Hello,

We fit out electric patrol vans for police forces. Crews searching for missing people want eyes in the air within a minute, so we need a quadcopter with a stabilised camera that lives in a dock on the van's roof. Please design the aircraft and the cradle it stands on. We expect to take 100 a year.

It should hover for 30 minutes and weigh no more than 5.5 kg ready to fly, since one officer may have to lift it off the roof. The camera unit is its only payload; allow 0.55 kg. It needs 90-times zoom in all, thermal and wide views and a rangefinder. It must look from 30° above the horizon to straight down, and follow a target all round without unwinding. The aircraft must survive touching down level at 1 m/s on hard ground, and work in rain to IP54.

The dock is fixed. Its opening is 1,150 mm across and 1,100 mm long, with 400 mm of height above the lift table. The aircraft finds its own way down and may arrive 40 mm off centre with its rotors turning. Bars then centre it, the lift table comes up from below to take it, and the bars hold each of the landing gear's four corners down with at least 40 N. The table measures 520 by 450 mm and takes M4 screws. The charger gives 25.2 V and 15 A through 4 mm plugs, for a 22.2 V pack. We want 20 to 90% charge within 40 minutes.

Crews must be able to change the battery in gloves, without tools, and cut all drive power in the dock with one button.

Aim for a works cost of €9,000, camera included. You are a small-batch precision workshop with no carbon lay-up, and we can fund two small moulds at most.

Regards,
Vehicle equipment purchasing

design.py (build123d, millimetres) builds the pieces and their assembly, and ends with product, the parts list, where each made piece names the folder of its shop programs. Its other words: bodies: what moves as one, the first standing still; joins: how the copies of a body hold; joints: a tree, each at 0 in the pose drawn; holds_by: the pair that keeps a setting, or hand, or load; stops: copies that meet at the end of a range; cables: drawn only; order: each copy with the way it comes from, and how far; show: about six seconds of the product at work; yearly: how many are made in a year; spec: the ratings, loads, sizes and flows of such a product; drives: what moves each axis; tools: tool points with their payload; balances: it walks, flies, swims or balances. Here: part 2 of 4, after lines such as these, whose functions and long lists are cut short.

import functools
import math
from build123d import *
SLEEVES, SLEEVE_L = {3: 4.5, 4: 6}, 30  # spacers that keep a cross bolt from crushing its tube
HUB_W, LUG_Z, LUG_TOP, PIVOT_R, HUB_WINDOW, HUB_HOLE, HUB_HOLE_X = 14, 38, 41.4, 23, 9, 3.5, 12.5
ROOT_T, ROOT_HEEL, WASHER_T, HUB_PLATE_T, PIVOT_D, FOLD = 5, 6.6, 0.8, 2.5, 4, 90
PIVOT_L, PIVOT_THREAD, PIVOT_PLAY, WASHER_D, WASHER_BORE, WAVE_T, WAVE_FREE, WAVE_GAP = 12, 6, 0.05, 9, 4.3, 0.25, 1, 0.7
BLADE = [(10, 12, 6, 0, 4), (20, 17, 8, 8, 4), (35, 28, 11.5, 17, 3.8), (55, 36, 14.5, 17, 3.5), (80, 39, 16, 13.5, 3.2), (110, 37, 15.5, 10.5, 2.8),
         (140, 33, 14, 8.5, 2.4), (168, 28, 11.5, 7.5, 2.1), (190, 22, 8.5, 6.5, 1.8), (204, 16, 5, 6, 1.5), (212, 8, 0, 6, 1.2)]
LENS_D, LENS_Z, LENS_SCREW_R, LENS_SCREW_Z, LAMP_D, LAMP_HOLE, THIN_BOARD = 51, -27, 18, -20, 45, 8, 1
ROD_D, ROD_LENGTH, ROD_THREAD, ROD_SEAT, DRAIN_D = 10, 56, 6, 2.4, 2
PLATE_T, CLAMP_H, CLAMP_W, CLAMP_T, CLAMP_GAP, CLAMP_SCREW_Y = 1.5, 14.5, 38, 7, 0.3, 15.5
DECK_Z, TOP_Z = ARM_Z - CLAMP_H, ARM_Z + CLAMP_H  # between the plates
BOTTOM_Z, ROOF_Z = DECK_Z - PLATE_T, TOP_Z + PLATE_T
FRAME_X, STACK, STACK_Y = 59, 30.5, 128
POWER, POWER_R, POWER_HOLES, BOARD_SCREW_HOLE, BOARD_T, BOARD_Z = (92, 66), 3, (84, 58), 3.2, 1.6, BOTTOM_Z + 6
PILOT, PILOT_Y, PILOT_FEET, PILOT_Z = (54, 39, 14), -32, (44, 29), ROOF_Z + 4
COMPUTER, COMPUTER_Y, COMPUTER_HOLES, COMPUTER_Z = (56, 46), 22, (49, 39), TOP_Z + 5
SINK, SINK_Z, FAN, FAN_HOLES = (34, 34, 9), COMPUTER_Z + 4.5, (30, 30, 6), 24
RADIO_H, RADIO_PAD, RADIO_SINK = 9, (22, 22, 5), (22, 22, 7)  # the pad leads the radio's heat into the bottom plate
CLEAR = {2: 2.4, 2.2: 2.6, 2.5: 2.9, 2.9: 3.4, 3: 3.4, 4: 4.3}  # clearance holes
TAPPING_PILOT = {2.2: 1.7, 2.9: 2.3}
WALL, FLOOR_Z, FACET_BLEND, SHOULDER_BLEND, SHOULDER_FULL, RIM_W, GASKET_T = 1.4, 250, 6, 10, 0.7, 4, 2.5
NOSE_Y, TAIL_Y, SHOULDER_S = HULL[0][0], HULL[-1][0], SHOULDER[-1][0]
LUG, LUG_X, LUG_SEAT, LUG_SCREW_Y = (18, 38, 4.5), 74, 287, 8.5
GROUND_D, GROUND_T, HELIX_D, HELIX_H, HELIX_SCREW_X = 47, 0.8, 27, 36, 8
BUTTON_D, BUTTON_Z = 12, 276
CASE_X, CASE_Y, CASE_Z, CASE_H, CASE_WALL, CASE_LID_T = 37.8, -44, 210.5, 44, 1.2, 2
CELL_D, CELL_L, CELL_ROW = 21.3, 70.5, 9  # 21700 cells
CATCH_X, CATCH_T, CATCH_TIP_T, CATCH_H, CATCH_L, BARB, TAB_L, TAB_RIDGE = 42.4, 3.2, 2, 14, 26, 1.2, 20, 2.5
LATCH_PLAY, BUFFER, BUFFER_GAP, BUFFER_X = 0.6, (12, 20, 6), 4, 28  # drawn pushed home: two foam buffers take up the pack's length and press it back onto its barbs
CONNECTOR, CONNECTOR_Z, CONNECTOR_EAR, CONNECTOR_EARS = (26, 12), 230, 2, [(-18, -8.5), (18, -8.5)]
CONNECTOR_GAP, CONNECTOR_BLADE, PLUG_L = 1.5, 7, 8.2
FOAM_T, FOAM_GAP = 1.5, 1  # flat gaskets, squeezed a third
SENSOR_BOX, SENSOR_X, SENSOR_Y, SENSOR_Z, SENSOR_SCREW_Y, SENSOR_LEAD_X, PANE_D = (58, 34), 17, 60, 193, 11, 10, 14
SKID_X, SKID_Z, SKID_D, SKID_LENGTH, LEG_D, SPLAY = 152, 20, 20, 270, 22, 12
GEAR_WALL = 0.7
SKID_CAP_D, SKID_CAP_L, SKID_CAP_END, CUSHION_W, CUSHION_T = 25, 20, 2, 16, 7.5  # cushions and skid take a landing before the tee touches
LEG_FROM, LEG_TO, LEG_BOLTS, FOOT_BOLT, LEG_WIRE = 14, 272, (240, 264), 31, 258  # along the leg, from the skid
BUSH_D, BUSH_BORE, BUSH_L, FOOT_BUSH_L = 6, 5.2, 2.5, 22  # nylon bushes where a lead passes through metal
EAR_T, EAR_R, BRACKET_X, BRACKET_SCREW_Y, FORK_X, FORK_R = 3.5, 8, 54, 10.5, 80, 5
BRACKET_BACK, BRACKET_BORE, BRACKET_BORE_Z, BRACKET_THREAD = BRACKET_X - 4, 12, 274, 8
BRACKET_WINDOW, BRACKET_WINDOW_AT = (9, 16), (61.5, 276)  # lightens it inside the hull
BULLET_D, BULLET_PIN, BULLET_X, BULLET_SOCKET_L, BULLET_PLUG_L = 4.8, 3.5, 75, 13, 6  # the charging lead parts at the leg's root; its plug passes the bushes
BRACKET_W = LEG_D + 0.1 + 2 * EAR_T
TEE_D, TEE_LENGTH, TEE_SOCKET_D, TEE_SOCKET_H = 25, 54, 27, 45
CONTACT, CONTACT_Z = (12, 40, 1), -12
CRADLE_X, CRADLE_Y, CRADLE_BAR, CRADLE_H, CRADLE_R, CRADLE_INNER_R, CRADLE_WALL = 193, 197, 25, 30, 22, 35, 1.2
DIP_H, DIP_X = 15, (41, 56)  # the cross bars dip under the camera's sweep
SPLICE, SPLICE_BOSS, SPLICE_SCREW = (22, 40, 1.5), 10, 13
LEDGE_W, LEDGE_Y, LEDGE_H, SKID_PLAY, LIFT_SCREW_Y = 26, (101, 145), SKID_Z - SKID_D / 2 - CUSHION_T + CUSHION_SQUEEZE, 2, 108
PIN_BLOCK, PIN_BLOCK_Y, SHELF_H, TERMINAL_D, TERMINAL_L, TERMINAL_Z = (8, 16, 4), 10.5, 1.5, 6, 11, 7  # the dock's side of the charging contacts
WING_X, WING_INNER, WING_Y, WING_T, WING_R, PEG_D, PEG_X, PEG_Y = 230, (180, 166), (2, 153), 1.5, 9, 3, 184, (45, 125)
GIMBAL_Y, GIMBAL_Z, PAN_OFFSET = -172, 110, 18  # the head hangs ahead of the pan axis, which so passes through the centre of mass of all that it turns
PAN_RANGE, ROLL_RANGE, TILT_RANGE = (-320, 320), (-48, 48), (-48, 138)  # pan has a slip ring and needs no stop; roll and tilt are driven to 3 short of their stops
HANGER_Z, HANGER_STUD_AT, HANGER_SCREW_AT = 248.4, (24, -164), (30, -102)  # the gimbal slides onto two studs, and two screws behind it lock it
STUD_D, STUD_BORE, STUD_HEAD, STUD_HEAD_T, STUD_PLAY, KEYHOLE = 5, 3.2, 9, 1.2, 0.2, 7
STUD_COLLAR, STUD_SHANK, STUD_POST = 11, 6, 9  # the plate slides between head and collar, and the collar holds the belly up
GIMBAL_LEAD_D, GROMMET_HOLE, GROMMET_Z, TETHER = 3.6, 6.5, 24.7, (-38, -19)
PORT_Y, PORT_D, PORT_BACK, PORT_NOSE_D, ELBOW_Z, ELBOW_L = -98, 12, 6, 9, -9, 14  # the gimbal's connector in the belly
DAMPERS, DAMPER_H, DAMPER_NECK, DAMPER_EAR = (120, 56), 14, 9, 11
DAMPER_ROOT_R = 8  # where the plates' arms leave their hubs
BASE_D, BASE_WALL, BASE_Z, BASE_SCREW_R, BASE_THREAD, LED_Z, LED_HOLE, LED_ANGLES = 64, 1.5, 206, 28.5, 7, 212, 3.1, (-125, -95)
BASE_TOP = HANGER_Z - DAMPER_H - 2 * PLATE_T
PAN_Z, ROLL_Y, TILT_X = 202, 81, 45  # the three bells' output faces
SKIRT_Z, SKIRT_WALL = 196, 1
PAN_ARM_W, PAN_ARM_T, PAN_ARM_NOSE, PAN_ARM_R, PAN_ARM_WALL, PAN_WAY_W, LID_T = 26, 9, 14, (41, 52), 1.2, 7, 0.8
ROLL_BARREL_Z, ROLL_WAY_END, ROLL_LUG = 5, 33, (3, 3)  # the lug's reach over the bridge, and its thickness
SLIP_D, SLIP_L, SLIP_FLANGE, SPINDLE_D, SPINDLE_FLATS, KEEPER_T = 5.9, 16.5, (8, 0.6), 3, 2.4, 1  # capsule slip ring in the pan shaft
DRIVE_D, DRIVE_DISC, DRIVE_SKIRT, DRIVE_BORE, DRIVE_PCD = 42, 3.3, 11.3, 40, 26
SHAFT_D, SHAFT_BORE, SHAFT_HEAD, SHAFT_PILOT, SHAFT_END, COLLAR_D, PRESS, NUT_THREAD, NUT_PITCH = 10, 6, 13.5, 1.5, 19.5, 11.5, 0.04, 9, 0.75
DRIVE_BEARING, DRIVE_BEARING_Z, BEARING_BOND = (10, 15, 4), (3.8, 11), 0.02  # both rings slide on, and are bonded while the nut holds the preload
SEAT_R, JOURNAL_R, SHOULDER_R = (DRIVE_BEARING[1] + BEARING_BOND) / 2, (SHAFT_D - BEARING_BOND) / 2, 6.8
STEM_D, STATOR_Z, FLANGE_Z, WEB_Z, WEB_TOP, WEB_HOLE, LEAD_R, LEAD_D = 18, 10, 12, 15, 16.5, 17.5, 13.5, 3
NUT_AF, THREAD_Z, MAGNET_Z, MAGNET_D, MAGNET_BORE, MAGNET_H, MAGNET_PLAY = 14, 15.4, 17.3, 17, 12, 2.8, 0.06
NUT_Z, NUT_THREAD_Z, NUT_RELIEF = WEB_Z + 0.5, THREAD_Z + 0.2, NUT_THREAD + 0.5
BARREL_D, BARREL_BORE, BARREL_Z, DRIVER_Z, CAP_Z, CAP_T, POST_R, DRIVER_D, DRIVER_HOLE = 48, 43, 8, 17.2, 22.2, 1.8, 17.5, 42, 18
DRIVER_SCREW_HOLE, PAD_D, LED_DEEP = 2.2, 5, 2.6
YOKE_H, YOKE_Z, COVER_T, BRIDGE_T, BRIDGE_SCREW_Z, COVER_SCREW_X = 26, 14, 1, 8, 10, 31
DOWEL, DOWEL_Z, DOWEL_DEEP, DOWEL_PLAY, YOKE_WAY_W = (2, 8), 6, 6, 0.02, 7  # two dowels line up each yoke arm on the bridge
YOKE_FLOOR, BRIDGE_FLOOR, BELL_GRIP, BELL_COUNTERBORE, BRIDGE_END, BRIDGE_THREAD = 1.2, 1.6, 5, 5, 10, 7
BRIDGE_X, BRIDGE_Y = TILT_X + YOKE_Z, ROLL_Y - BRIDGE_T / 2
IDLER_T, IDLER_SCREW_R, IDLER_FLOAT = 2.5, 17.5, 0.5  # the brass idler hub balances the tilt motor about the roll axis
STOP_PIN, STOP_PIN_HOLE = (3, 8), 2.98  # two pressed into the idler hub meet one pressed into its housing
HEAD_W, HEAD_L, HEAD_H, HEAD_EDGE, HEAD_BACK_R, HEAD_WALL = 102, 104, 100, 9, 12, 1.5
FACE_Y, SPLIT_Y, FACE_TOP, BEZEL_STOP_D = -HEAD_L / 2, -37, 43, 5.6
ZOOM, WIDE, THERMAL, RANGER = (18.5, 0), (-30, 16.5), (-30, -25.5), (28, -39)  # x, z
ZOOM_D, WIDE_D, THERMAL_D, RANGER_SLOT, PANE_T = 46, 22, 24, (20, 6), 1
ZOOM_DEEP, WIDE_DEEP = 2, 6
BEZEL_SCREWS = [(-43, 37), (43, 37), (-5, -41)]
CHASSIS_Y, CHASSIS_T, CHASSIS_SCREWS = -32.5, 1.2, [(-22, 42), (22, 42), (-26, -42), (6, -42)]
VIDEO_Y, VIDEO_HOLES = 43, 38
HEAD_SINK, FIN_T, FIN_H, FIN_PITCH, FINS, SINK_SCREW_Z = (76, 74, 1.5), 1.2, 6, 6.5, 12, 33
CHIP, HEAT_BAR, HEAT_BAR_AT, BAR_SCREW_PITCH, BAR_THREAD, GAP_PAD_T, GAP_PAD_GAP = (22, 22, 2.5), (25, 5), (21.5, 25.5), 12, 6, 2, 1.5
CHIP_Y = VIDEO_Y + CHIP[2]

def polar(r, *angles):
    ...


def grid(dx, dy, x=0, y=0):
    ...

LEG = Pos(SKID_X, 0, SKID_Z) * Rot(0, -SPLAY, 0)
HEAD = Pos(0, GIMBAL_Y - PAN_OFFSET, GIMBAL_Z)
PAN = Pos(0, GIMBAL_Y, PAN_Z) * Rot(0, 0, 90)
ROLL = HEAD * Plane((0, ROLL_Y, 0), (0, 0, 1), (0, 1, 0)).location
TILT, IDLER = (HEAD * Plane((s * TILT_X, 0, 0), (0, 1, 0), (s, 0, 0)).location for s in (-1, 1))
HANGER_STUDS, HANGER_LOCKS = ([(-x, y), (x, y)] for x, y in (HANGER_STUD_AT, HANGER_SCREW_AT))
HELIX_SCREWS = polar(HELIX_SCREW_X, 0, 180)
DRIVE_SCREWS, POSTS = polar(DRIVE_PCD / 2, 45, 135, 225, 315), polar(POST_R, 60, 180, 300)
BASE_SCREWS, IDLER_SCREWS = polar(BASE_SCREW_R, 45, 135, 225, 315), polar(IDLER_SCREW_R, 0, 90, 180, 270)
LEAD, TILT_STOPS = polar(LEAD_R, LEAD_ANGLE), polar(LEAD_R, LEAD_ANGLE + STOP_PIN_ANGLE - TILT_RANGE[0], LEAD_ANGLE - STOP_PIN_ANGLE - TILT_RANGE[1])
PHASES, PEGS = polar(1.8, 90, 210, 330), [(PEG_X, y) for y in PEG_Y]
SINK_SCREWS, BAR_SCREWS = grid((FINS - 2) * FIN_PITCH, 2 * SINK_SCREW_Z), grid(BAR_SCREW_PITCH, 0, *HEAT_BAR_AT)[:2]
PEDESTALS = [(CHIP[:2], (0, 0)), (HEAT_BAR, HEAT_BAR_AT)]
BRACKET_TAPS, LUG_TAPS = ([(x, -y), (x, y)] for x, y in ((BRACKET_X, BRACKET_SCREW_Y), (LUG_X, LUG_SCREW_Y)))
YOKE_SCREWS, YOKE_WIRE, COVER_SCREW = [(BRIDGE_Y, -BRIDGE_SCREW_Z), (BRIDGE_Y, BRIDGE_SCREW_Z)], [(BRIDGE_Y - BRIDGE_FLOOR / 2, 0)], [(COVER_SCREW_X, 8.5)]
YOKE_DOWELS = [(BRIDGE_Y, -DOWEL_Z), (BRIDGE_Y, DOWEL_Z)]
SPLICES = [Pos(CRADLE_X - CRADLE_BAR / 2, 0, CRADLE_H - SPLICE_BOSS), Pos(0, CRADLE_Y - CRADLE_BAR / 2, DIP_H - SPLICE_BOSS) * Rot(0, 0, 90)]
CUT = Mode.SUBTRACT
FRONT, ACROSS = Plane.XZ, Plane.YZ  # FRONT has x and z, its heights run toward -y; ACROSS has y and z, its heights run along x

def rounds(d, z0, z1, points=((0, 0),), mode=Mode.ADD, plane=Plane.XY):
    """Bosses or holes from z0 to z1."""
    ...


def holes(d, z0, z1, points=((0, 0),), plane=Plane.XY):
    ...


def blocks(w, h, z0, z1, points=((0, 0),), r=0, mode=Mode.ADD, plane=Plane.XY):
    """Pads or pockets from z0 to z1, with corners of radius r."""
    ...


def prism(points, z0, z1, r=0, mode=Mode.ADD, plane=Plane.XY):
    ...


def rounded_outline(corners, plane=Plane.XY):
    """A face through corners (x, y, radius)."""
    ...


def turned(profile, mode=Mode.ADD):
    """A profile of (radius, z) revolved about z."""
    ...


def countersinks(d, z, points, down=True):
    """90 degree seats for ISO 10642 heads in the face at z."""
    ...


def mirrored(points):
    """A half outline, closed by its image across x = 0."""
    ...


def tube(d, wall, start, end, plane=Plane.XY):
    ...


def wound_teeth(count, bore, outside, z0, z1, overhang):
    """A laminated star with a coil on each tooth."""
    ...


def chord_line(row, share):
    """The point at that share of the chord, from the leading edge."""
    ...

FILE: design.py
def aerofoil(row):
    thick, land = row[4], 0.3
    shares = (1, 0.8, 0.6, 0.4, 0.25, 0.12, 0.04, 0.01)
    half = lambda s: land * s + 1.3 * (thick - land) * math.sqrt(s) * (1 - s)
    arch = lambda s: 0.9 * s * (1 - s) * thick * min(row[3], 6) / 6
    upper, lower = ([chord_line(row, s) + (0, 0, arch(s) + side * half(s)) for s in shares] for side in (1, -1))
    marks = [*(-math.sqrt(s) for s in shares), 0, *(math.sqrt(s) for s in reversed(shares))]
    return Wire([Edge.make_spline([*upper, chord_line(row, 0), *reversed(lower)], parameters=marks), Edge.make_line(lower[0], upper[0])])


def make_blade_ccw():
    with BuildPart() as blade:
        with BuildSketch(Plane.XY.offset(-ROOT_T / 2)):
            Ellipse(ROOT_HEEL, HUB_W / 2)
            Polygon((0, -HUB_W / 2), (10, -HUB_W / 2), (13, -4), (13, 4), (10, HUB_W / 2), (0, HUB_W / 2), align=None)
        extrude(amount=ROOT_T)
        add(Solid.make_loft([aerofoil(row) for row in BLADE]))
        holes(PIVOT_D + 0.2, -ROOT_T, ROOT_T)
    return blade.part


def make_blade_cw():
    with BuildPart() as blade:
        add(make_blade_ccw())
        mirror(about=Plane.XZ, mode=Mode.REPLACE)
    return blade.part


def make_wave_washer():
    """One wave, drawn as it sits, pressed down from its free height, with its crest on the nylon washer."""
    bow = WAVE_GAP - WAVE_T
    radius = (WASHER_D ** 2 / 4 + bow ** 2) / (2 * bow)
    with BuildPart() as washer:
        tube(2 * (radius + WAVE_T), WAVE_T, -WASHER_D, WASHER_D, Plane(Pos(0, 0, bow - radius) * FRONT.location))
        Cylinder(WASHER_D / 2, 4 * WAVE_GAP, mode=Mode.INTERSECT)
        Hole(WASHER_BORE / 2)
    return washer.part


def make_shoulder_screw():
    with BuildPart() as screw:
        turned([(0, 3), (3.2, 3), (3.5, 2.7), (3.5, 0), (PIVOT_D / 2, 0), (PIVOT_D / 2, -PIVOT_L), (1.5, -PIVOT_L), (1.5, -PIVOT_L - PIVOT_THREAD), (0, -PIVOT_L - PIVOT_THREAD)])
        hex_socket(2.5, 3, 2)
    return screw.part


# Landing gear

def on_leg(along):
    """x and z of a point on the leg's axis."""
    point = (LEG * Pos(0, 0, along)).position
    return point.X, point.Z


def make_leg_bracket():
    (lock_x, lock_z), (hinge_x, hinge_z) = (on_leg(a) for a in LEG_BOLTS)
    back, half = BRACKET_BACK, BRACKET_W / 2
    side = [(back, DECK_Z), (FORK_X + 2, DECK_Z), (lock_x - EAR_R, lock_z - EAR_R + 1), (lock_x + EAR_R + 1, lock_z - EAR_R + 1), (hinge_x + EAR_R - 1, LUG_SEAT),
            (back + 8, LUG_SEAT), (back + 8, TOP_Z), (back, TOP_Z)]
    with BuildPart() as bracket:
        with BuildSketch(FRONT.offset(-half)) as sketch:
            Polygon(*side, align=None)
            fillet([v for v in sketch.vertices() if v.X > FORK_X], 6)
            fillet([v for v in sketch.vertices() if abs(v.X - back - 8) < 0.1 and v.Y < TOP_Z - 1], 4.5)
        extrude(amount=BRACKET_W)
        blocks(60, LEG_D + 0.1, lock_z - 20, TOP_Z, [(FORK_X + 30, 0)], FORK_R, CUT)
        holes(CLEAR[4], -half, half, [(lock_x, lock_z), (hinge_x, hinge_z)], FRONT)
        holes(BRACKET_BORE, back, FORK_X + 7, [(0, BRACKET_BORE_Z)], ACROSS)
        blocks(*BRACKET_WINDOW, -half, half, [BRACKET_WINDOW_AT], 4.2, CUT, FRONT)
        holes(2.5, DECK_Z, TOP_Z, BRACKET_TAPS + LUG_TAPS)
        for z, points in ((DECK_Z + BRACKET_THREAD, BRACKET_TAPS), (TOP_Z, BRACKET_TAPS), (LUG_SEAT, LUG_TAPS)):
            holes(3, z - BRACKET_THREAD, z, points)
    return bracket.part


def make_leg():
    with BuildPart() as leg:
        tube(LEG_D, GEAR_WALL, LEG_FROM, LEG_TO)
        holes(SLEEVES[4] + 0.1, -LEG_D, LEG_D, [(0, z) for z in LEG_BOLTS], FRONT)
        holes(SLEEVES[3] + 0.1, -LEG_D, LEG_D, [(0, FOOT_BOLT)], ACROSS)
        holes(BUSH_D, -LEG_D, 0, [(0, LEG_WIRE)], ACROSS)
    return leg.part


def make_leg_plug():
    with BuildPart() as plug:
        rounds(LEG_D, 0, 1.5)
        tube(LEG_D - 2 * GEAR_WALL + 0.1, 1.2, -4, 0)
    return plug.part


def make_skid():
    with BuildPart() as skid:
        tube(SKID_D, GEAR_WALL, -SKID_LENGTH / 2, SKID_LENGTH / 2, FRONT)
        holes(BUSH_D, -SKID_D, SKID_D)
    return skid.part


def make_skid_cap():
    with BuildPart() as cap:
        rounds(SKID_CAP_D, SKID_CAP_END - SKID_CAP_L, SKID_CAP_END)
        fillet(cap.edges().sort_by(Axis.Z)[-1], 1.5)
        blocks(CUSHION_W, 2 * CUSHION_T, SKID_CAP_END - SKID_CAP_L, 0, [(0, -SKID_D / 2)], 2)
        holes(SKID_D - 0.2, -SKID_CAP_L, 0)
    return cap.part


def make_foot_tee():
    leg, sole = Plane(Rot(0, -SPLAY, 0)), CONTACT_Z + 0.4
    with BuildPart() as tee:
        rounds(TEE_D, -TEE_LENGTH / 2, TEE_LENGTH / 2, plane=FRONT)
        with BuildSketch(leg.offset(0)):
            Circle(TEE_D / 2 - 1)
        with BuildSketch(leg.offset(LEG_FROM)):
            Circle(TEE_SOCKET_D / 2)
        loft()
        rounds(TEE_SOCKET_D, LEG_FROM, TEE_SOCKET_H, plane=leg)
        blocks(CONTACT[0] + 3, CONTACT[1] + 3, -TEE_D, -6, r=3)
        split(bisect_by=Plane.XY.offset(sole), keep=Keep.TOP)
        bolt = Plane(leg.location * ACROSS.location)
        rounds(9, -SLEEVE_L / 2, SLEEVE_L / 2, [(0, FOOT_BOLT)], plane=bolt)
        holes(SKID_D + 0.2, -TEE_LENGTH, TEE_LENGTH, plane=FRONT)
        holes(LEG_D + 0.2, LEG_FROM, TEE_SOCKET_H, plane=leg)
        with Locations(leg.offset(TEE_SOCKET_H - 0.3).location):
            Cone(LEG_D / 2 + 0.1, LEG_D / 2 + 0.7, 0.6, mode=CUT)
        holes(16, 0, LEG_FROM, plane=leg)
        holes(BUSH_D + 0.3, -TEE_D, 0)
        holes(SLEEVES[3] + 0.2, -LEG_D, LEG_D, [(0, FOOT_BOLT)], bolt)
        blocks(CONTACT[0] + 0.4, CONTACT[1] + 0.4, -TEE_D, CONTACT_Z + CONTACT[2], r=2, mode=CUT)
    return tee.part


def make_charge_contact():
    with BuildPart() as contact:
        blocks(CONTACT[0], CONTACT[1], 0, CONTACT[2], r=2)
    return contact.part


def make_bullet_socket():
    with BuildPart() as socket:
        rounds(BULLET_D, -BULLET_SOCKET_L, 0)
        holes(BULLET_PIN, -7, 0)
    return socket.part


def make_bullet_plug():
    with BuildPart() as plug:
        rounds(BULLET_D, 0, BULLET_PLUG_L)
        rounds(BULLET_PIN, -6.5, 0)
    return plug.part


def cradle_dip(wall):
    """Cuts the dip of the cross bars; with a wall, that of the room inside them."""
    low, high = DIP_X
    prism(mirrored([(low + 0.4 * wall, DIP_H - wall), (high + 0.4 * wall, CRADLE_H - wall), (high + 0.4 * wall, CRADLE_H + 1)]), -CRADLE_Y - 1, 0, mode=CUT, plane=FRONT)


@functools.cache
def cradle_corner():
    middle, inner, skid_end = CRADLE_X - CRADLE_BAR / 2, CRADLE_X - CRADLE_BAR, SKID_LENGTH / 2 + SKID_CAP_END + SKID_PLAY
    with BuildPart() as room:
        with BuildSketch():
            RectangleRounded(2 * (CRADLE_X - CRADLE_WALL), 2 * (CRADLE_Y - CRADLE_WALL), CRADLE_R - CRADLE_WALL)
            RectangleRounded(2 * (inner + CRADLE_WALL), 2 * (CRADLE_Y - CRADLE_BAR + CRADLE_WALL), CRADLE_INNER_R + CRADLE_WALL, mode=CUT)
        extrude(amount=CRADLE_H - CRADLE_WALL)
        cradle_dip(CRADLE_WALL)
    with BuildPart() as corner:
        with BuildSketch():
            RectangleRounded(2 * CRADLE_X, 2 * CRADLE_Y, CRADLE_R)
            RectangleRounded(2 * inner, 2 * (CRADLE_Y - CRADLE_BAR), CRADLE_INNER_R, mode=CUT)
        extrude(amount=CRADLE_H)
        fillet(corner.edges().group_by(Axis.Z)[-1], 1.5)
        cradle_dip(0)
        add(room.part, mode=CUT)
        blocks(CRADLE_X + 1, CRADLE_Y + 1, 0, CRADLE_H, [((CRADLE_X + 1) / 2, (CRADLE_Y + 1) / 2)], mode=Mode.INTERSECT)
        # ribs, bosses and the pegs of the wing plate
        blocks(CRADLE_BAR - 1, 1, 8, CRADLE_H - 1, [(middle, y) for y in (28, 85, 140)])
        blocks(1, CRADLE_BAR - 1, 8, CRADLE_H - 1, [(85, CRADLE_Y - CRADLE_BAR / 2)])
        for splice, s in zip(SPLICES, (1, -1)):
            rounds(7, 0, SPLICE_BOSS - 1, [(0, s * SPLICE_SCREW)], plane=Plane(splice))
            holes(TAPPING_PILOT[2.9], 0, SPLICE_BOSS - CRADLE_WALL, [(0, s * SPLICE_SCREW)], Plane(splice))
        rounds(PEG_D, CRADLE_H, CRADLE_H + WING_T, PEGS)
        # the ledge under the skid's cap, with its end stop and the hole for an M4 screw into the lift
        blocks(LEDGE_W, LEDGE_Y[1] - LEDGE_Y[0], 0, LEDGE_H, [(inner + 1 - LEDGE_W / 2, sum(LEDGE_Y) / 2)], 1)
        prism([(skid_end, LEDGE_H), (skid_end, 13), (LEDGE_Y[1] - 2, 17), (LEDGE_Y[1] - 1, 17), (LEDGE_Y[1] - 1, LEDGE_H)], SKID_X - 3, SKID_X + 3, plane=ACROSS)
        holes(CLEAR[4], 0, LEDGE_H, [(SKID_X + 6, LIFT_SCREW_Y)])
    return corner.part


def make_cradle_corner_left():
    """It carries the spring contact under the foot, and its terminal."""
    inner, seat = CRADLE_X - CRADLE_BAR, [(SKID_X, PIN_BLOCK_Y)]
    with BuildPart() as corner:
        add(cradle_corner())
        blocks(LEDGE_W, PIN_BLOCK[1] + 4, 0, SHELF_H, [(inner + 1 - LEDGE_W / 2, PIN_BLOCK_Y)], 1)
        blocks(PIN_BLOCK[0] + 3, PIN_BLOCK[1] + 3, SHELF_H, SHELF_H + 1, seat, 1)
        blocks(PIN_BLOCK[0] + 0.3, PIN_BLOCK[1] + 0.3, SHELF_H, SHELF_H + 1, seat, mode=CUT)
        holes(4, inner - 1, inner + 2, [(PIN_BLOCK_Y, 5)], ACROSS)
        holes(TERMINAL_D + 0.2, CRADLE_X - 2, CRADLE_X, [(PIN_BLOCK_Y, TERMINAL_Z)], ACROSS)
    return corner.part


def make_cradle_corner_right():
    with BuildPart() as corner:
        add(cradle_corner())
        mirror(about=Plane.XZ, mode=Mode.REPLACE)
    return corner.part


def make_cradle_splice():
    with BuildPart() as splice:
        blocks(SPLICE[0], SPLICE[1], 0, SPLICE[2], r=2)
        holes(CLEAR[2.9], 0, SPLICE[2], polar(SPLICE_SCREW, 90, 270))
        holes(12, 0, SPLICE[2])
    return splice.part


def make_wing_plate():
    with BuildPart() as wing:
        prism([(WING_INNER[0], WING_Y[0]), (WING_X, WING_Y[0]), (WING_X, WING_Y[1]), (WING_INNER[1], WING_Y[1])], 0, WING_T, WING_R)
        holes(CLEAR[PEG_D], 0, WING_T, PEGS)
    return wing.part


def make_dock_contact():
    """Its six plungers are drawn as the foot presses them in."""
    with BuildPart() as contact:
        blocks(PIN_BLOCK[0], PIN_BLOCK[1], 0, PIN_BLOCK[2], r=0.5)
        rounds(2, PIN_BLOCK[2], SKID_Z + CONTACT_Z - SHELF_H, [(x, y) for x in (-2, 2) for y in (-5, 0, 5)])
    return contact.part


def make_dock_terminal():
    with BuildPart() as terminal:
        rounds(TERMINAL_D, -TERMINAL_L, 0)
        rounds(TERMINAL_D + 4, 0, 2)
        holes(4, 2 - TERMINAL_L, 2)  # 4 mm plug of the van's charger
    return terminal.part


# Battery

def make_battery_case():
    length, middle = TAIL_Y + 4 - CASE_Y, (0, (TAIL_Y + 4 + CASE_Y) / 2)
    catch_y = TAIL_Y - 1 - WALL - LATCH_PLAY
    with BuildPart() as case:
        blocks(2 * CASE_X, length, CASE_Z, CASE_Z + CASE_H - CASE_WALL, [middle], 2)
        chamfer(case.edges().group_by(Axis.Z)[0], 0.6)
        blocks(2 * (CASE_X - CASE_WALL), length - 2 * CASE_WALL, CASE_Z + CASE_WALL, CASE_Z + CASE_H, [middle], 1, CUT)
        blocks(CONNECTOR[0] + 0.2, CONNECTOR[1] + 0.2, -CASE_Y - 3, -CASE_Y, [(0, CONNECTOR_Z)], mode=CUT, plane=FRONT)
        root, tip = catch_y - CATCH_L, TAIL_Y - 1 + TAB_L
        catch = [(CASE_X - 0.5, root - 14), (CATCH_X, root - 4), (CATCH_X, catch_y - 5), (CATCH_X + BARB, catch_y - 1), (CATCH_X + BARB, catch_y), (CATCH_X, catch_y),
                 (CATCH_X, tip - 4), (CATCH_X + TAB_RIDGE, tip - 2), (CATCH_X + TAB_RIDGE, tip), (CATCH_X - CATCH_TIP_T, tip), (CATCH_X - CATCH_TIP_T, catch_y + 6),
                 (CATCH_X - CATCH_T, root + 2), (CASE_X - 0.5, root)]
        for s in (-1, 1):
            prism([(s * x, y) for x, y in catch], CONNECTOR_Z - CATCH_H / 2, CONNECTOR_Z + CATCH_H / 2)
    return case.part


def make_battery_lid():
    length, middle, top = TAIL_Y + 4 - CASE_Y, (0, (TAIL_Y + 4 + CASE_Y) / 2), CASE_Z + CASE_H
    with BuildPart() as lid:
        blocks(2 * CASE_X, length, top - CASE_WALL, top, [middle], 2)
        chamfer(lid.edges().group_by(Axis.Z)[-1], 0.6)
        blocks(2 * (CASE_X - CASE_WALL) - 0.3, length - 2 * CASE_WALL - 0.3, top - CASE_WALL - 1.5, top - CASE_WALL, [middle], 1)
        blocks(2 * (CASE_X - CASE_WALL) - 2.1, length - 2 * CASE_WALL - 2.1, top - CASE_WALL - 1.5, top - CASE_LID_T, [middle], 0.5, CUT)
    return lid.part


def make_cell_pack():
    """Eighteen cells in two nested rows, with their tabs and protection board."""
    first, low = CASE_Y + 13 + CELL_D / 2, CASE_Z + CASE_WALL + CELL_D / 2
    step, rise = CELL_D + 0.1, 18.5
    cells = [(first + (k + row / 2) * step, low + row * rise) for row in (0, 1) for k in range(CELL_ROW)]
    with BuildPart() as pack:
        rounds(CELL_D, -CELL_L / 2, CELL_L / 2, cells, plane=ACROSS)
        for s in (-1, 1):
            blocks(CELL_ROW * step + 6, rise + 10, s * CELL_L / 2, s * (CELL_L / 2 + 0.8), [(first + CELL_ROW * step / 2 - 10, low + rise / 2)], plane=ACROSS)
        blocks(CELL_L, 2, low - 8, low + rise + 8, [(0, CASE_Y + 11)])
    return pack.part


def make_battery_plug():
    with BuildPart() as plug:
        blocks(*CONNECTOR, -CASE_WALL, 0, plane=FRONT)
        blocks(CONNECTOR[0] + 6, CONNECTOR[1] + 6, -CASE_WALL - 3, -CASE_WALL, plane=FRONT)
        blocks(*CONNECTOR, -PLUG_L, -CASE_WALL, plane=FRONT)
        blocks(1, 8, -CONNECTOR_BLADE - 0.2, 0, [(x, 0) for x in (-9, -3, 3, 9)], mode=CUT, plane=FRONT)
    return plug.part


def make_battery_socket():
    (x, y), seat = CONNECTOR_EARS[1], -CONNECTOR[1] / 2
    with BuildPart() as socket:
        blocks(*CONNECTOR, 0, 13, plane=FRONT)
        blocks(2 * x + 7, 7, seat, seat + CONNECTOR_EAR, [(0, y)], 2)
        blocks(1, 7.6, -CONNECTOR_BLADE, 0, [(x, 0) for x in (-9, -3, 3, 9)], plane=FRONT)
        holes(CLEAR[2.2], seat, 0, CONNECTOR_EARS)
    return socket.part



def make_power_board():
    with BuildPart() as board:
        blocks(*POWER, 0, BOARD_T, r=POWER_R)
        holes(BOARD_SCREW_HOLE, 0, BOARD_T, grid(*POWER_HOLES))
    return board.part


def make_stack_module(height):
    """Radio and satellite receiver: a shielded board on the 30.5 square."""
    with BuildPart() as module:
        blocks(STACK + 6.5, STACK + 6.5, 0, BOARD_T, r=3)
        blocks(22, 22, BOARD_T, height)
        blocks(4, 12, BOARD_T, BOARD_T + 4, polar(16, 0, 180))
        holes(BOARD_SCREW_HOLE, 0, BOARD_T, grid(STACK, STACK))
    return module.part


def make_flight_controller():
    with BuildPart() as pilot:
        blocks(PILOT[0], PILOT[1], 0, PILOT[2], r=4)
        chamfer(pilot.edges().group_by(Axis.Z)[-1], 1.5)
        blocks(3, 8, 4, 8, grid(PILOT[0] - 2, 18), mode=CUT)
    return pilot.part


def make_computer():
    with BuildPart() as computer:
        blocks(*COMPUTER, 0, BOARD_T, r=3)
        blocks(36, 36, BOARD_T, SINK_Z - COMPUTER_Z)
        blocks(5, 24, BOARD_T, BOARD_T + 4, polar(COMPUTER[0] / 2 - 2.5, 0, 180))
        holes(2.7, 0, BOARD_T, grid(*COMPUTER_HOLES))
    return computer.part


def make_heat_sink():
    with BuildPart() as sink:
        blocks(SINK[0], SINK[1], 0, 1.5)
        blocks(SINK[0], 0.8, 1.5, SINK[2], [(0, y) for y in range(-16, 17, 4)])
        blocks(5, 5, 1.5, SINK[2], grid(FAN_HOLES, FAN_HOLES)[::3])
        holes(2.5, 2, SINK[2], grid(FAN_HOLES, FAN_HOLES)[::3])
    return sink.part


def make_radio_sink():
    with BuildPart() as sink:
        blocks(RADIO_SINK[0], RADIO_SINK[1], 0, 1.2)
        blocks(0.8, RADIO_SINK[1], 1.2, RADIO_SINK[2], [(x, 0) for x in range(-10, 11, 4)])
    return sink.part


def make_fan():
    with BuildPart() as fan:
        blocks(FAN[0], FAN[1], 0, FAN[2], r=3)
        holes(FAN[0] - 2, 0, FAN[2])
        rounds(14, 0, FAN[2] - 0.5)
        for a in (0, 90):
            blocks(FAN[0] - 1, 1.5, 0, 0.8, plane=Plane(Rot(0, 0, a)))
        for a in range(0, 360, 72):
            with Locations(Rot(0, 0, a) * Pos(10, 0, 3.2) * Rot(30, 0, 0)):
                Box(7, 6, 0.6)
        holes(CLEAR[2.5], 0, FAN[2], grid(FAN_HOLES, FAN_HOLES))
    return fan.part


def make_helix_antenna():
    with BuildPart() as helix:
        turned([(0, 0), (HELIX_D / 2, 0), (HELIX_D / 2, 8), (HELIX_D / 2 - 2, HELIX_H), (0, HELIX_H)])
        holes(2.5, 0, 5, HELIX_SCREWS)
    return helix.part


def make_down_sensor(barrel):
    with BuildPart() as sensor:
        blocks(18, 2 * SENSOR_SCREW_Y + 6, 0, BOARD_T, r=2)
        rounds(barrel, -3.5, 0)
        blocks(12, 10, BOARD_T, 5)
        holes(CLEAR[2.2], 0, BOARD_T, polar(SENSOR_SCREW_Y, 90, 270))
    return sensor.part


def make_stop_button():
    with BuildPart() as button:
        turned([(0, -12), (BUTTON_D / 2, -12), (BUTTON_D / 2, 0), (7.5, 0), (7.5, 1), (6.5, 2), (4.5, 2), (4.5, 3.5), (0, 4)])
        blocks(0.6, 2.5, -16, -12, polar(2.5, 0, 180))
    return button.part


def make_panel_nut(d, across, height):
    with BuildPart() as nut:
        with BuildSketch():
            RegularPolygon(across / 2, 6, major_radius=False)
        extrude(amount=height)
        holes(d, 0, height)
    return nut.part


def make_gimbal_socket():
    with BuildPart() as socket:
        turned([(0, PORT_BACK), (PORT_D / 2, PORT_BACK), (PORT_D / 2, 0), (7.5, 0), (7.5, -1.5), (PORT_NOSE_D / 2, -1.5), (PORT_NOSE_D / 2, -5), (0, -5)])
    return socket.part


def make_gimbal_plug():
    with BuildPart() as plug:
        rounds(PORT_D, ELBOW_Z - 3.5, -1.5)
        rounds(6.5, 0, ELBOW_L, [(0, ELBOW_Z)], plane=FRONT)
        holes(PORT_NOSE_D, -5, -1.5)
    return plug.part


# Gimbal

def damper_plate(boss):
    """A hub with an arm to each damper."""
    with BuildSketch() as sketch:
        add(boss)
        for x, y in grid(*DAMPERS):
            with Locations((x / 2, y / 2)):
                Rectangle(math.hypot(x, y), 15, rotation=math.degrees(math.atan2(y, x)))
            with Locations((x, y)):
                Circle(DAMPER_EAR)
        fillet([v for v in sketch.vertices() if abs(v.X) < DAMPERS[0] / 3 and 1 < abs(v.Y) < DAMPERS[1] / 2], DAMPER_ROOT_R)
    extrude(sketch.sketch, PLATE_T)
    holes(DAMPER_NECK, 0, PLATE_T, grid(*DAMPERS))
    holes(2, 0, PLATE_T, [TETHER])


def make_hanger_plate():
    studs, locks = ([(x, y - GIMBAL_Y) for x, y in points] for points in (HANGER_STUDS, HANGER_LOCKS))
    half, rear = locks[1][0] + 5, locks[1][1] + 5
    boss = Pos(0, rear / 2 - 6) * RectangleRounded(2 * half, rear + 12, 3)
    with BuildPart() as plate:
        damper_plate(boss)
        blocks(2 * half - 20, 100, 0, PLATE_T, [(0, rear)], 8, CUT)
        holes(CLEAR[3], 0, PLATE_T, locks)
        blocks(STUD_D + 0.2, STUD_D + 0.2 + KEYHOLE, 0, PLATE_T, [(x, y + KEYHOLE / 2) for x, y in studs], STUD_D / 2, CUT)
        holes(STUD_HEAD + 0.6, 0, PLATE_T, [(x, y + KEYHOLE) for x, y in studs])
    return plate.part


STUD_Z = HANGER_Z - PLATE_T - STUD_PLAY - STUD_HEAD_T
STUD = [(STUD_BORE / 2, 0), (STUD_HEAD / 2, 0), (STUD_HEAD / 2, STUD_HEAD_T - 0.4), (STUD_HEAD / 2 - 0.4, STUD_HEAD_T), (STUD_D / 2, STUD_HEAD_T), (STUD_D / 2, HANGER_Z - STUD_Z),
        (STUD_COLLAR / 2, HANGER_Z - STUD_Z), (STUD_COLLAR / 2, FLOOR_Z - STUD_Z), (STUD_SHANK / 2, FLOOR_Z - STUD_Z), (STUD_SHANK / 2, BOTTOM_Z - STUD_Z - 0.3),
        (STUD_SHANK / 2 - 0.2, BOTTOM_Z - STUD_Z), (STUD_BORE / 2, BOTTOM_Z - STUD_Z)]


def make_hanger_stud():
    with BuildPart() as stud:
        turned(STUD)
    return stud.part


def make_gimbal_plate():
    boss = Circle(BASE_D / 2 + 1)
    with BuildPart() as plate:
        damper_plate(boss)
        holes(CLEAR[2.5], 0, PLATE_T, BASE_SCREWS)
    return plate.part


def make_damper():
    neck, top = DAMPER_NECK / 2, DAMPER_H / 2
    half = [(3, 0), (9, 0), (8.4, 3), (6.5, top - 1.5), (6.5, top), (neck, top), (neck, top + PLATE_T), (6, top + PLATE_T), (5, top + PLATE_T + 1.4), (3, top + PLATE_T + 1.4)]
    with BuildPart() as damper:
        turned([*half[1:], *[(r, -z) for r, z in reversed(half[2:])]])
    return damper.part

def make_cable_grommet():
    r, bore, inside = GROMMET_HOLE / 2, GIMBAL_LEAD_D / 2, -BASE_WALL - 0.2
    with BuildPart() as grommet:
        turned([(bore, 1.2), (r + 1, 1.2), (r + 1, 0), (r, 0), (r, inside), (r + 0.8, inside), (r, inside - 1.2), (bore, inside - 1.2)])
    return grommet.part


def drive_seat(plane=Plane.XY, start=BARREL_Z, room=True):
    """What a link offers a drive: a bore with a web, and behind it room for the driver board on three pads."""
    holes(BARREL_BORE, start, WEB_Z, plane=plane)
    if room:
        holes(BARREL_BORE, DRIVER_Z, CAP_Z, plane=plane)
        lobed_pocket(BARREL_BORE, [(1.1 * x, 1.1 * y) for x, y in POSTS], 8.5, WEB_TOP, DRIVER_Z, 3, plane)
    else:
        rounds(PAD_D, WEB_TOP, DRIVER_Z, POSTS, plane=plane)
    holes(WEB_HOLE, WEB_Z, WEB_TOP, plane=plane)
    holes(CLEAR[2], WEB_Z, DRIVER_Z, POSTS, plane)
    holes(LEAD_D, WEB_Z, WEB_TOP, LEAD, plane)


def lobed_pocket(d, lobes, lobe_d, z0, z1, r, plane=Plane.XY):
    with BuildSketch(plane.offset(z0)) as sketch:
        Circle(d / 2)
        with Locations(*lobes):
            Circle(lobe_d / 2, mode=CUT)
        fillet([v for v in sketch.vertices() if min(math.dist((v.X, v.Y), p) for p in lobes) < lobe_d / 2 + 0.01 and abs(math.hypot(v.X, v.Y) - d / 2) < 0.01], r)
    extrude(sketch.sketch, z1 - z0, mode=CUT)


BASE = [(BASE_D / 2 - BASE_WALL, BASE_Z - PAN_Z), (BASE_D / 2 - 0.4, BASE_Z - PAN_Z), (BASE_D / 2, BASE_Z - PAN_Z + 0.4), (BASE_D / 2, BASE_TOP - PAN_Z),
        (WEB_HOLE / 2, BASE_TOP - PAN_Z), (WEB_HOLE / 2, WEB_Z), (BARREL_BORE / 2, WEB_Z), (BARREL_BORE / 2, WEB_Z - 1.2), (BARREL_BORE / 2 + 0.3, WEB_Z - 1.5),
        (BASE_D / 2 - BASE_WALL, WEB_Z - 1.5)]
LED_LEADS = polar(26, 160)
LEDS = [Rot(0, 0, a - 90) * Pos(BASE_D / 2 - LED_DEEP, 0, LED_Z - PAN_Z) * Rot(0, 90, 0) for a in LED_ANGLES]


def make_pan_housing():
    top = BASE_TOP - PAN_Z
    with BuildPart() as base:
        turned(BASE)
        lobed_pocket(BASE_D - 2 * BASE_WALL, BASE_SCREWS, 6, WEB_TOP, top, 3.5)
        drive_seat(start=WEB_Z - 1, room=False)
        holes(2.5, top - BASE_THREAD, top, BASE_SCREWS)
        holes(2.05, WEB_Z - 2, top, BASE_SCREWS)
        holes(LEAD_D, WEB_Z - 2, WEB_TOP, LED_LEADS)
        holes(GROMMET_HOLE, BASE_D / 2 - 3, BASE_D / 2, [(0, GROMMET_Z)], ACROSS)
        for led in LEDS:
            holes(LED_HOLE, 0, 4, plane=Plane(led))
    return base.part


def pan_arm_profile(x):
    """Seen from the side. The bridge's upper face meets the lug at both ends of the roll."""
    top, nose, front, back, angle = PAN_Z - GIMBAL_Z, PAN_OFFSET - PAN_ARM_NOSE, ROLL_Y + ROLL_BARREL_Z, ROLL_Y + CAP_Z, math.radians(ROLL_RANGE[1])
    lug, tip = (YOKE_H + PAN_ARM_W * math.sin(angle)) / 2 / math.cos(angle), ROLL_Y - ROLL_LUG[0]
    return rounded_outline([(nose, top - PAN_ARM_T, 1), (front, top - PAN_ARM_T, PAN_ARM_R[0]), (front, lug + ROLL_LUG[1], 4.5), (tip, lug + ROLL_LUG[1], 0), (tip, lug, 0), (front, lug, 4.5),
                            (front, 0, 0), (back, 0, 0), (back, top, PAN_ARM_R[1]), (nose, top, 0)], ACROSS.offset(x))


def pan_arm_hollow(x, wall):
    """The arm's pocket; without a wall, the cover that closes it to a box."""
    top, under, front, back = PAN_Z - GIMBAL_Z - wall, PAN_Z - GIMBAL_Z - PAN_ARM_T + wall, ROLL_Y + ROLL_BARREL_Z + wall, ROLL_Y + CAP_Z - wall
    start, end, r = PAN_OFFSET + DRIVE_PCD / 2 - 1 + wall, BARREL_D / 2 + 0.5 + wall, 2 + wall
    return rounded_outline([(start, under, r), (front, under, PAN_ARM_R[0] + wall), (front, end, r), (back, end, r), (back, top, PAN_ARM_R[1] - wall), (start, top, r)], ACROSS.offset(x))


def barrel_outline(reach, plane=Plane.XY):
    """The roll barrel, blended into that length of the pan arm."""
    with BuildSketch(plane) as sketch:
        with Locations((reach / 2, 0)):
            RectangleRounded(reach, PAN_ARM_W, 2)
        Circle(BARREL_D / 2)
        fillet([v for v in sketch.vertices() if 0 < v.X < BARREL_D / 2], 4.5)
    return sketch.sketch


def make_pan_arm(hollow=True):
    """About the point where roll and tilt cross."""
    pan, roll = (Plane(HEAD.inverse() * drive) for drive in (PAN, ROLL))
    half, floor = PAN_ARM_W / 2, PAN_ARM_WALL - PAN_ARM_T
    with BuildPart() as arm:
        extrude(pan_arm_profile(-half), PAN_ARM_W, dir=(1, 0, 0))
        extrude(barrel_outline(BARREL_D / 2 + 3, roll.offset(ROLL_BARREL_Z)), CAP_Z - ROLL_BARREL_Z, dir=roll.z_dir)
        if hollow:
            extrude(pan_arm_hollow(PAN_ARM_WALL - half, PAN_ARM_WALL), PAN_ARM_W, dir=(1, 0, 0), mode=CUT)
        holes(SHAFT_HEAD + 0.1, floor, 0, plane=pan)
        blocks(DRIVE_D / 2 - 1.5, PAN_WAY_W, floor, 0, [(DRIVE_D / 4 - 0.75, 0)], 3, CUT, pan)  # the bell's face closes it
        holes(CLEAR[2.5], -PAN_ARM_T, 0, DRIVE_SCREWS, pan)
        countersinks(2.5, PAN_Z - GIMBAL_Z - PAN_ARM_T, [(x, y + PAN_OFFSET) for x, y in DRIVE_SCREWS], down=False)
        blocks(ROLL_WAY_END - 14, PAN_WAY_W, WEB_TOP, CAP_Z, [(ROLL_WAY_END / 2 + 7, 0)], 3, CUT, roll)
        drive_seat(roll, ROLL_BARREL_Z)
    return arm.part


def make_pan_cover():
    with BuildPart() as cover:
        extrude(ACROSS.location.inverse() * pan_arm_hollow(0, 0), LID_T, dir=(0, 0, 1))
    return cover.part


def make_roll_cap():
    with BuildPart() as cap:
        extrude(barrel_outline(ROLL_WAY_END + 4), COVER_T)
        holes(CLEAR[2], 0, COVER_T, POSTS)
    return cap.part


def make_pan_skirt():
    """In the pan drive's frame. It straddles the arm, and carries the housing's outline on round the bell."""
    floor, top, notch = SKIRT_Z - PAN_Z, BASE_Z - PAN_Z - 0.6, [(BASE_D / 2 - PAN_ARM_NOSE, 0)]
    with BuildPart() as room:
        rounds(BASE_D - 2 * SKIRT_WALL, floor + SKIRT_WALL, top)
        fillet(room.edges().sort_by(Axis.Z)[0], 2.5 - SKIRT_WALL)
        blocks(BASE_D + 2 * SKIRT_WALL + 0.2, PAN_ARM_W + 2 * SKIRT_WALL + 0.2, floor, -0.3, notch, mode=CUT)
        blocks(BASE_D / 2, 2 * (LID_T + SKIRT_WALL) + 0.2, floor, -0.3, [(BASE_D / 4 + 10, -PAN_ARM_W / 2)], mode=CUT)
    with BuildPart() as skirt:
        rounds(BASE_D, floor, top)
        fillet(skirt.edges().sort_by(Axis.Z)[0], 2.5)
        add(room.part, mode=CUT)
        blocks(BASE_D + 0.2, PAN_ARM_W + 0.2, floor, 0, notch, mode=CUT)
        blocks(BASE_D / 2, 2 * LID_T + 0.2, floor, 0, [(BASE_D / 4 + 11, -PAN_ARM_W / 2)], mode=CUT)
        holes(DRAIN_D, floor, 0, polar(BASE_D / 2 - 6, 90, 180, 270))
    return skirt.part


def make_slip_ring_case():
    with BuildPart() as case:
        rounds(SLIP_D, SHAFT_END - SLIP_L, SHAFT_END)
        rounds(SLIP_FLANGE[0], SHAFT_END, SHAFT_END + SLIP_FLANGE[1])
        holes(SPINDLE_D + 0.1, SHAFT_END - 10, CAP_Z)
    return case.part


KEEPER_Z = CAP_Z + THIN_BOARD


def make_slip_ring_spindle():
    with BuildPart() as spindle:
        rounds(SPINDLE_D, SHAFT_END - 9.9, KEEPER_Z + KEEPER_T)
        blocks(SPINDLE_D, 1, CAP_Z, KEEPER_Z + KEEPER_T, polar(SPINDLE_FLATS / 2 + 0.5, 90, 270), mode=CUT)
    return spindle.part


def make_spindle_keeper():
    """A fork under one of the controller's screws, which keeps the slip ring's spindle from turning."""
    with BuildPart() as keeper:
        blocks(POST_R + 6, 6.5, 0, KEEPER_T, [(-POST_R / 2 - 0.5, 0)], 1)
        blocks(8, SPINDLE_FLATS + 0.1, 0, KEEPER_T, [(2, 0)], mode=CUT)
        holes(CLEAR[2], 0, KEEPER_T, POSTS[1:2])
    return keeper.part


BELL = [(COLLAR_D / 2 + 0.3, 0), (DRIVE_D / 2 - 0.4, 0), (DRIVE_D / 2, 0.4), (DRIVE_D / 2, DRIVE_SKIRT), (DRIVE_BORE / 2 + 0.3, DRIVE_SKIRT), (DRIVE_BORE / 2, DRIVE_SKIRT - 0.3),
        (DRIVE_BORE / 2, DRIVE_DISC), (COLLAR_D / 2 + 0.3, DRIVE_DISC), (COLLAR_D / 2, DRIVE_DISC - 0.3), (COLLAR_D / 2, 0.3)]
STEM = [(SEAT_R + 0.3, DRIVE_BEARING_Z[0]), (STEM_D / 2 - 0.3, DRIVE_BEARING_Z[0]), (STEM_D / 2, DRIVE_BEARING_Z[0] + 0.3), (STEM_D / 2, STATOR_Z),
        (STEM_D / 2 + 1, STATOR_Z), (STEM_D / 2 + 1, FLANGE_Z), (BARREL_BORE / 2 - 0.05, FLANGE_Z), (BARREL_BORE / 2 - 0.05, WEB_Z - 0.5), (BARREL_BORE / 2 - 0.55, WEB_Z),
        (SEAT_R + 0.3, WEB_Z), (SEAT_R, WEB_Z - 0.3), (SEAT_R, DRIVE_BEARING_Z[1]), (SHOULDER_R, DRIVE_BEARING_Z[1]),
        (SHOULDER_R, DRIVE_BEARING_Z[0] + DRIVE_BEARING[2]), (SEAT_R, DRIVE_BEARING_Z[0] + DRIVE_BEARING[2]), (SEAT_R, DRIVE_BEARING_Z[0] + 0.3)]
# The bell hangs on the shaft's head, which is also the pilot of the next link
SHAFT = [(SHAFT_BORE / 2, -SHAFT_PILOT), (SHAFT_HEAD / 2 - 0.3, -SHAFT_PILOT), (SHAFT_HEAD / 2, 0.3 - SHAFT_PILOT), (SHAFT_HEAD / 2, 0), ((COLLAR_D + PRESS) / 2, 0),
         ((COLLAR_D + PRESS) / 2, DRIVE_DISC), (COLLAR_D / 2 - 0.1, DRIVE_BEARING_Z[0]), (JOURNAL_R, DRIVE_BEARING_Z[0]), (JOURNAL_R, THREAD_Z - 1.8), (NUT_THREAD / 2, THREAD_Z - 1.3),
         (NUT_THREAD / 2, SHAFT_END - 0.5), (NUT_THREAD / 2 - 0.5, SHAFT_END), (SHAFT_BORE / 2, SHAFT_END)]
CAP = [(0, CAP_Z), (BARREL_D / 2, CAP_Z), (BARREL_D / 2, CAP_Z + CAP_T - 0.8), (BARREL_D / 2 - 0.8, CAP_Z + CAP_T), (0, CAP_Z + CAP_T)]
IDLER_HUB = [(0, -SHAFT_PILOT), (SHAFT_HEAD / 2 - 0.3, -SHAFT_PILOT), (SHAFT_HEAD / 2, 0.3 - SHAFT_PILOT), (SHAFT_HEAD / 2, 0), (DRIVE_D / 2, 0), (DRIVE_D / 2, IDLER_T), (COLLAR_D / 2, IDLER_T),
             (COLLAR_D / 2, DRIVE_BEARING_Z[0] - IDLER_FLOAT), (JOURNAL_R, DRIVE_BEARING_Z[0] - IDLER_FLOAT), (JOURNAL_R, 8.2), (JOURNAL_R - 0.4, 8.6), (0, 8.6)]


def make_drive_bell():
    with BuildPart() as bell:
        turned(BELL)
        holes(2.5, 0, DRIVE_DISC, DRIVE_SCREWS)
    return bell.part


def make_drive_housing():
    with BuildPart() as housing:
        turned(STEM)
        holes(2, FLANGE_Z, WEB_Z, POSTS)
        holes(STOP_PIN_HOLE, FLANGE_Z, WEB_Z, LEAD)
    return housing.part


def make_drive_shaft():
    with BuildPart() as shaft:
        turned(SHAFT)
    return shaft.part


def make_drive_nut():
    with BuildPart() as nut:
        with BuildSketch(Plane.XY.offset(NUT_Z)):
            RegularPolygon(NUT_AF / 2, 6, major_radius=False)
        extrude(amount=MAGNET_Z - NUT_Z)
        rounds(COLLAR_D, WEB_Z, NUT_Z)
        rounds(MAGNET_BORE - MAGNET_PLAY, MAGNET_Z, SHAFT_END)
        holes(NUT_THREAD, WEB_Z, SHAFT_END)
        holes(NUT_RELIEF, WEB_Z, NUT_THREAD_Z)
    return nut.part


def make_drive_stator():
    with BuildPart() as stator:
        wound_teeth(12, STEM_D + 0.6, 35.4, STATOR_Z - 5, STATOR_Z, 1)
        holes(STEM_D + 0.05, 0, WEB_Z)
    return stator.part


def make_drive_rotor():
    with BuildPart() as rotor:
        tube(DRIVE_BORE - 0.06, 0.8, DRIVE_DISC, DRIVE_SKIRT - 0.3)
        with BuildSketch(Plane.XY.offset(DRIVE_DISC + 1.2)):
            with PolarLocations(18.65, 14):
                Rectangle(1.3, 6)
        extrude(amount=6)
    return rotor.part


def make_driver_board():
    with BuildPart() as board:
        rounds(DRIVER_D, 0, THIN_BOARD)
        holes(DRIVER_HOLE, 0, THIN_BOARD)
        holes(DRIVER_SCREW_HOLE, 0, THIN_BOARD, POSTS)
    return board.part


def make_gimbal_controller():
    with BuildPart() as controller:
        rounds(DRIVER_D, 0, THIN_BOARD)
        blocks(7, 7, THIN_BOARD, 2.2, [(10, 0)])
        blocks(10, 4, THIN_BOARD, 4, polar(13, 90, 270))  # sockets of the slip ring's leads
        blocks(4, 12, THIN_BOARD, 4.5, [(17, 0)])  # socket of the lead from the aircraft
        holes(10, 0, THIN_BOARD)
        holes(DRIVER_SCREW_HOLE, 0, THIN_BOARD, POSTS)
    return controller.part


def make_post(height):
    with BuildPart() as post:
        with BuildSketch():
            RegularPolygon(1.75, 6, major_radius=False)
        extrude(amount=height)
        rounds(2, FLANGE_Z + 0.2 - CAP_Z + height, 0)
        holes(2, height - 3.4, height)
    return post.part


def make_drive_cap():
    with BuildPart() as cap:
        turned(CAP)
        holes(CLEAR[2], CAP_Z, CAP_Z + CAP_T, POSTS)
        countersinks(2, CAP_Z + CAP_T, POSTS)
    return cap.part


def make_idler_hub():
    with BuildPart() as hub:
        turned(IDLER_HUB)
        holes(CLEAR[2.2], 0, IDLER_T, IDLER_SCREWS)
        holes(STOP_PIN_HOLE, 0, IDLER_T, TILT_STOPS)
    return hub.part


def yoke_outline(plane=Plane.XY):
    with BuildSketch(plane) as sketch:
        with Locations((ROLL_Y / 2, 0)):
            RectangleRounded(ROLL_Y, YOKE_H, 1.5)
        Circle(BARREL_D / 2)
        fillet([v for v in sketch.vertices() if 0 < v.X < BARREL_D / 2], 5)
    return sketch.sketch


def make_yoke_arm():
    top, floor = CAP_Z - COVER_T, YOKE_Z + YOKE_FLOOR
    with BuildPart() as arm:
        extrude(yoke_outline(Plane.XY.offset(YOKE_Z)), top - YOKE_Z)
        rounds(BARREL_D, BARREL_Z, top)
        blocks(34, YOKE_H - 3, floor, top, [(53, 0)], 3, CUT)
        blocks(ROLL_Y - 15.5, YOKE_WAY_W, WEB_TOP, CAP_Z, [((ROLL_Y + 12.5) / 2, 0)], 3, CUT)
        drive_seat()
        holes(BUSH_D, YOKE_Z, WEB_TOP, YOKE_WIRE)
        holes(CLEAR[2.5], YOKE_Z, top, YOKE_SCREWS)
        holes(DOWEL[0] + DOWEL_PLAY, YOKE_Z, top, YOKE_DOWELS)
        holes(2, YOKE_Z, top, COVER_SCREW)
    return arm.part


def make_yoke_cover():
    """It runs on under the barrel's cap, and leaves the arm's screws free."""
    with BuildPart() as cover:
        extrude(yoke_outline(), COVER_T)
        holes(BARREL_BORE, 0, COVER_T)
        blocks(12, 12, 0, COVER_T, [(x + 3, y + math.copysign(3.3, y)) for x, y in YOKE_SCREWS], 2, CUT)
        holes(CLEAR[2], 0, COVER_T, COVER_SCREW)
    return cover.part


def make_yoke_bridge():
    """In the roll drive's frame: x upright, y across, its back at z = 0.."""
    with BuildPart() as bridge:
        blocks(YOKE_H, 2 * BRIDGE_X, -BRIDGE_T, 0)
        blocks(YOKE_WAY_W, 2 * BRIDGE_X + 2, -BRIDGE_T, -BRIDGE_FLOOR, mode=CUT)
        blocks(YOKE_H - 3, 34, -BRIDGE_T, -BRIDGE_FLOOR, polar(BRIDGE_X - BRIDGE_END - 17, 90, 270), 3.5, CUT)
        holes(SHAFT_HEAD + 0.1, -BRIDGE_T, 0)
        holes(CLEAR[2.5], -BRIDGE_T, 0, DRIVE_SCREWS)
        holes(BELL_COUNTERBORE, -BRIDGE_T, -BELL_GRIP, DRIVE_SCREWS)
        for s in (-1, 1):
            holes(2.5, s * (BRIDGE_X - BRIDGE_THREAD), s * BRIDGE_X, [(x, -BRIDGE_T / 2) for x in (-BRIDGE_SCREW_Z, BRIDGE_SCREW_Z)], FRONT)
            holes(DOWEL[0], s * (BRIDGE_X - DOWEL_DEEP), s * BRIDGE_X, [(x, -BRIDGE_T / 2) for x in (-DOWEL_Z, DOWEL_Z)], FRONT)
    return bridge.part


def make_bridge_cover():
    with BuildPart() as cover:
        blocks(YOKE_H, 2 * BRIDGE_X - 0.2, 0, LID_T)
    return cover.part


# Camera head. On FRONT, heights run toward -y.

def head_section(y, inset, top=0):
    with BuildSketch(FRONT.offset(-y)) as sketch:
        with Locations((0, -top / 2)):
            RectangleRounded(HEAD_W - 2 * inset, HEAD_H - 2 * inset - top, max(HEAD_EDGE - inset, 4))
    return sketch.sketch


def head_body(wall):
    with BuildPart() as body:
        extrude(head_section(SPLIT_Y + 2 * wall, wall), HEAD_L / 2 - HEAD_BACK_R - SPLIT_Y - 2 * wall, dir=(0, 1, 0))
        back = HEAD_L / 2 - HEAD_BACK_R
        rows = [(back + (HEAD_BACK_R - wall) * v, wall + (1 - u) * (HEAD_BACK_R - wall)) for u, v in polar(1, 0, 27, 54, 81)]
        loft([head_section(y, inset) for y, inset in rows])
    return body.part


def make_head_shell():
    sides = [Plane(HEAD.inverse() * drive) for drive in (TILT, IDLER)]
    with BuildPart() as room:
        add(head_body(HEAD_WALL))
        extrude(head_section(SPLIT_Y, 3.5), 2 * HEAD_WALL + 1, dir=(0, 1, 0))
        for side in sides:
            holes(DRIVE_D + 5, -2, 8, plane=side)
        holes(5.5, -4, 0, IDLER_SCREWS, sides[1])
        for x, z in BEZEL_SCREWS:
            holes(7, -SPLIT_Y - 12, -SPLIT_Y, [(x, z)], FRONT)
            blocks(*((8, 5) if z > 0 else (5, 8)), -SPLIT_Y - 12, -SPLIT_Y, [(x * 1.1, z) if z > 0 else (x, z - 5)], mode=CUT, plane=FRONT)
        blocks(6, 11, -CHASSIS_Y - 8, -CHASSIS_Y, [(x, z + math.copysign(2.5, z)) for x, z in CHASSIS_SCREWS], 2.5, CUT, FRONT)
        holes(5.5, -HEAD_L / 2, -VIDEO_Y, grid(VIDEO_HOLES, VIDEO_HOLES)[::3], FRONT)
        holes(5.5, -HEAD_L / 2, 6.5 - HEAD_L / 2, SINK_SCREWS, FRONT)
    with BuildPart() as shell:
        add(head_body(0))
        blocks(HEAD_SINK[0], HEAD_SINK[1], -HEAD_L / 2, 1 - HEAD_L / 2, r=1.5, plane=FRONT)
        add(room.part, mode=CUT)
        for (w, h), centre in PEDESTALS:
            blocks(w + 0.4, h + 0.4, -HEAD_L / 2, 2 - HEAD_L / 2, [centre], 1, CUT, FRONT)
        holes(TAPPING_PILOT[2.2], -HEAD_L / 2, 5.5 - HEAD_L / 2, SINK_SCREWS, FRONT)
        for side in sides:
            holes(DRIVE_D + 2, 0, 8, plane=side)
            holes(SHAFT_HEAD + 0.2, -3, 0, plane=side)
        holes(CLEAR[2.5], -3, 0, DRIVE_SCREWS, sides[0])
        holes(5.4, -3, 0, DRIVE_SCREWS, sides[1])  # for the screws opposite and their driver
        holes(TAPPING_PILOT[2.2], -4, 0, IDLER_SCREWS, sides[1])
        holes(3.5, -SPLIT_Y - 8, -SPLIT_Y, BEZEL_SCREWS, FRONT)
        holes(TAPPING_PILOT[2.2], -CHASSIS_Y - 7, -CHASSIS_Y, CHASSIS_SCREWS, FRONT)
        holes(TAPPING_PILOT[2.2], -VIDEO_Y - 6, -VIDEO_Y, grid(VIDEO_HOLES, VIDEO_HOLES)[::3], FRONT)
    return shell.part


def make_head_sink():
    w, h, t = HEAD_SINK
    seat = -HEAD_L / 2
    with BuildPart() as sink:
        blocks(w, h, seat - t, seat, r=1.5, plane=FRONT)
        blocks(FIN_T, h, seat - t - FIN_H, seat - t, [((k - (FINS - 1) / 2) * FIN_PITCH, 0) for k in range(FINS)], plane=FRONT)
        for size, centre in PEDESTALS:
            blocks(*size, seat, -CHIP_Y - GAP_PAD_GAP, [centre], 1, plane=FRONT)
        holes(CLEAR[2.2], seat - t, seat, SINK_SCREWS, FRONT)
    return sink.part


def make_heat_bar():
    with BuildPart() as bar:
        blocks(*HEAT_BAR, -CHIP_Y, -CHASSIS_Y, [HEAT_BAR_AT], plane=FRONT)
        holes(2, -CHASSIS_Y - BAR_THREAD, -CHASSIS_Y, BAR_SCREWS, FRONT)
    return bar.part


BEZEL_Y = SPLIT_Y - FOAM_GAP
PANES = [(ZOOM, ZOOM_D, ZOOM_DEEP), (WIDE, WIDE_D, WIDE_DEEP), (THERMAL, THERMAL_D, 0)]  # centre, opening, depth behind the face
BEZEL_SEAT, LENS_RIM, BROW_PITCH = 3.5, (1.6, 0.6), 7
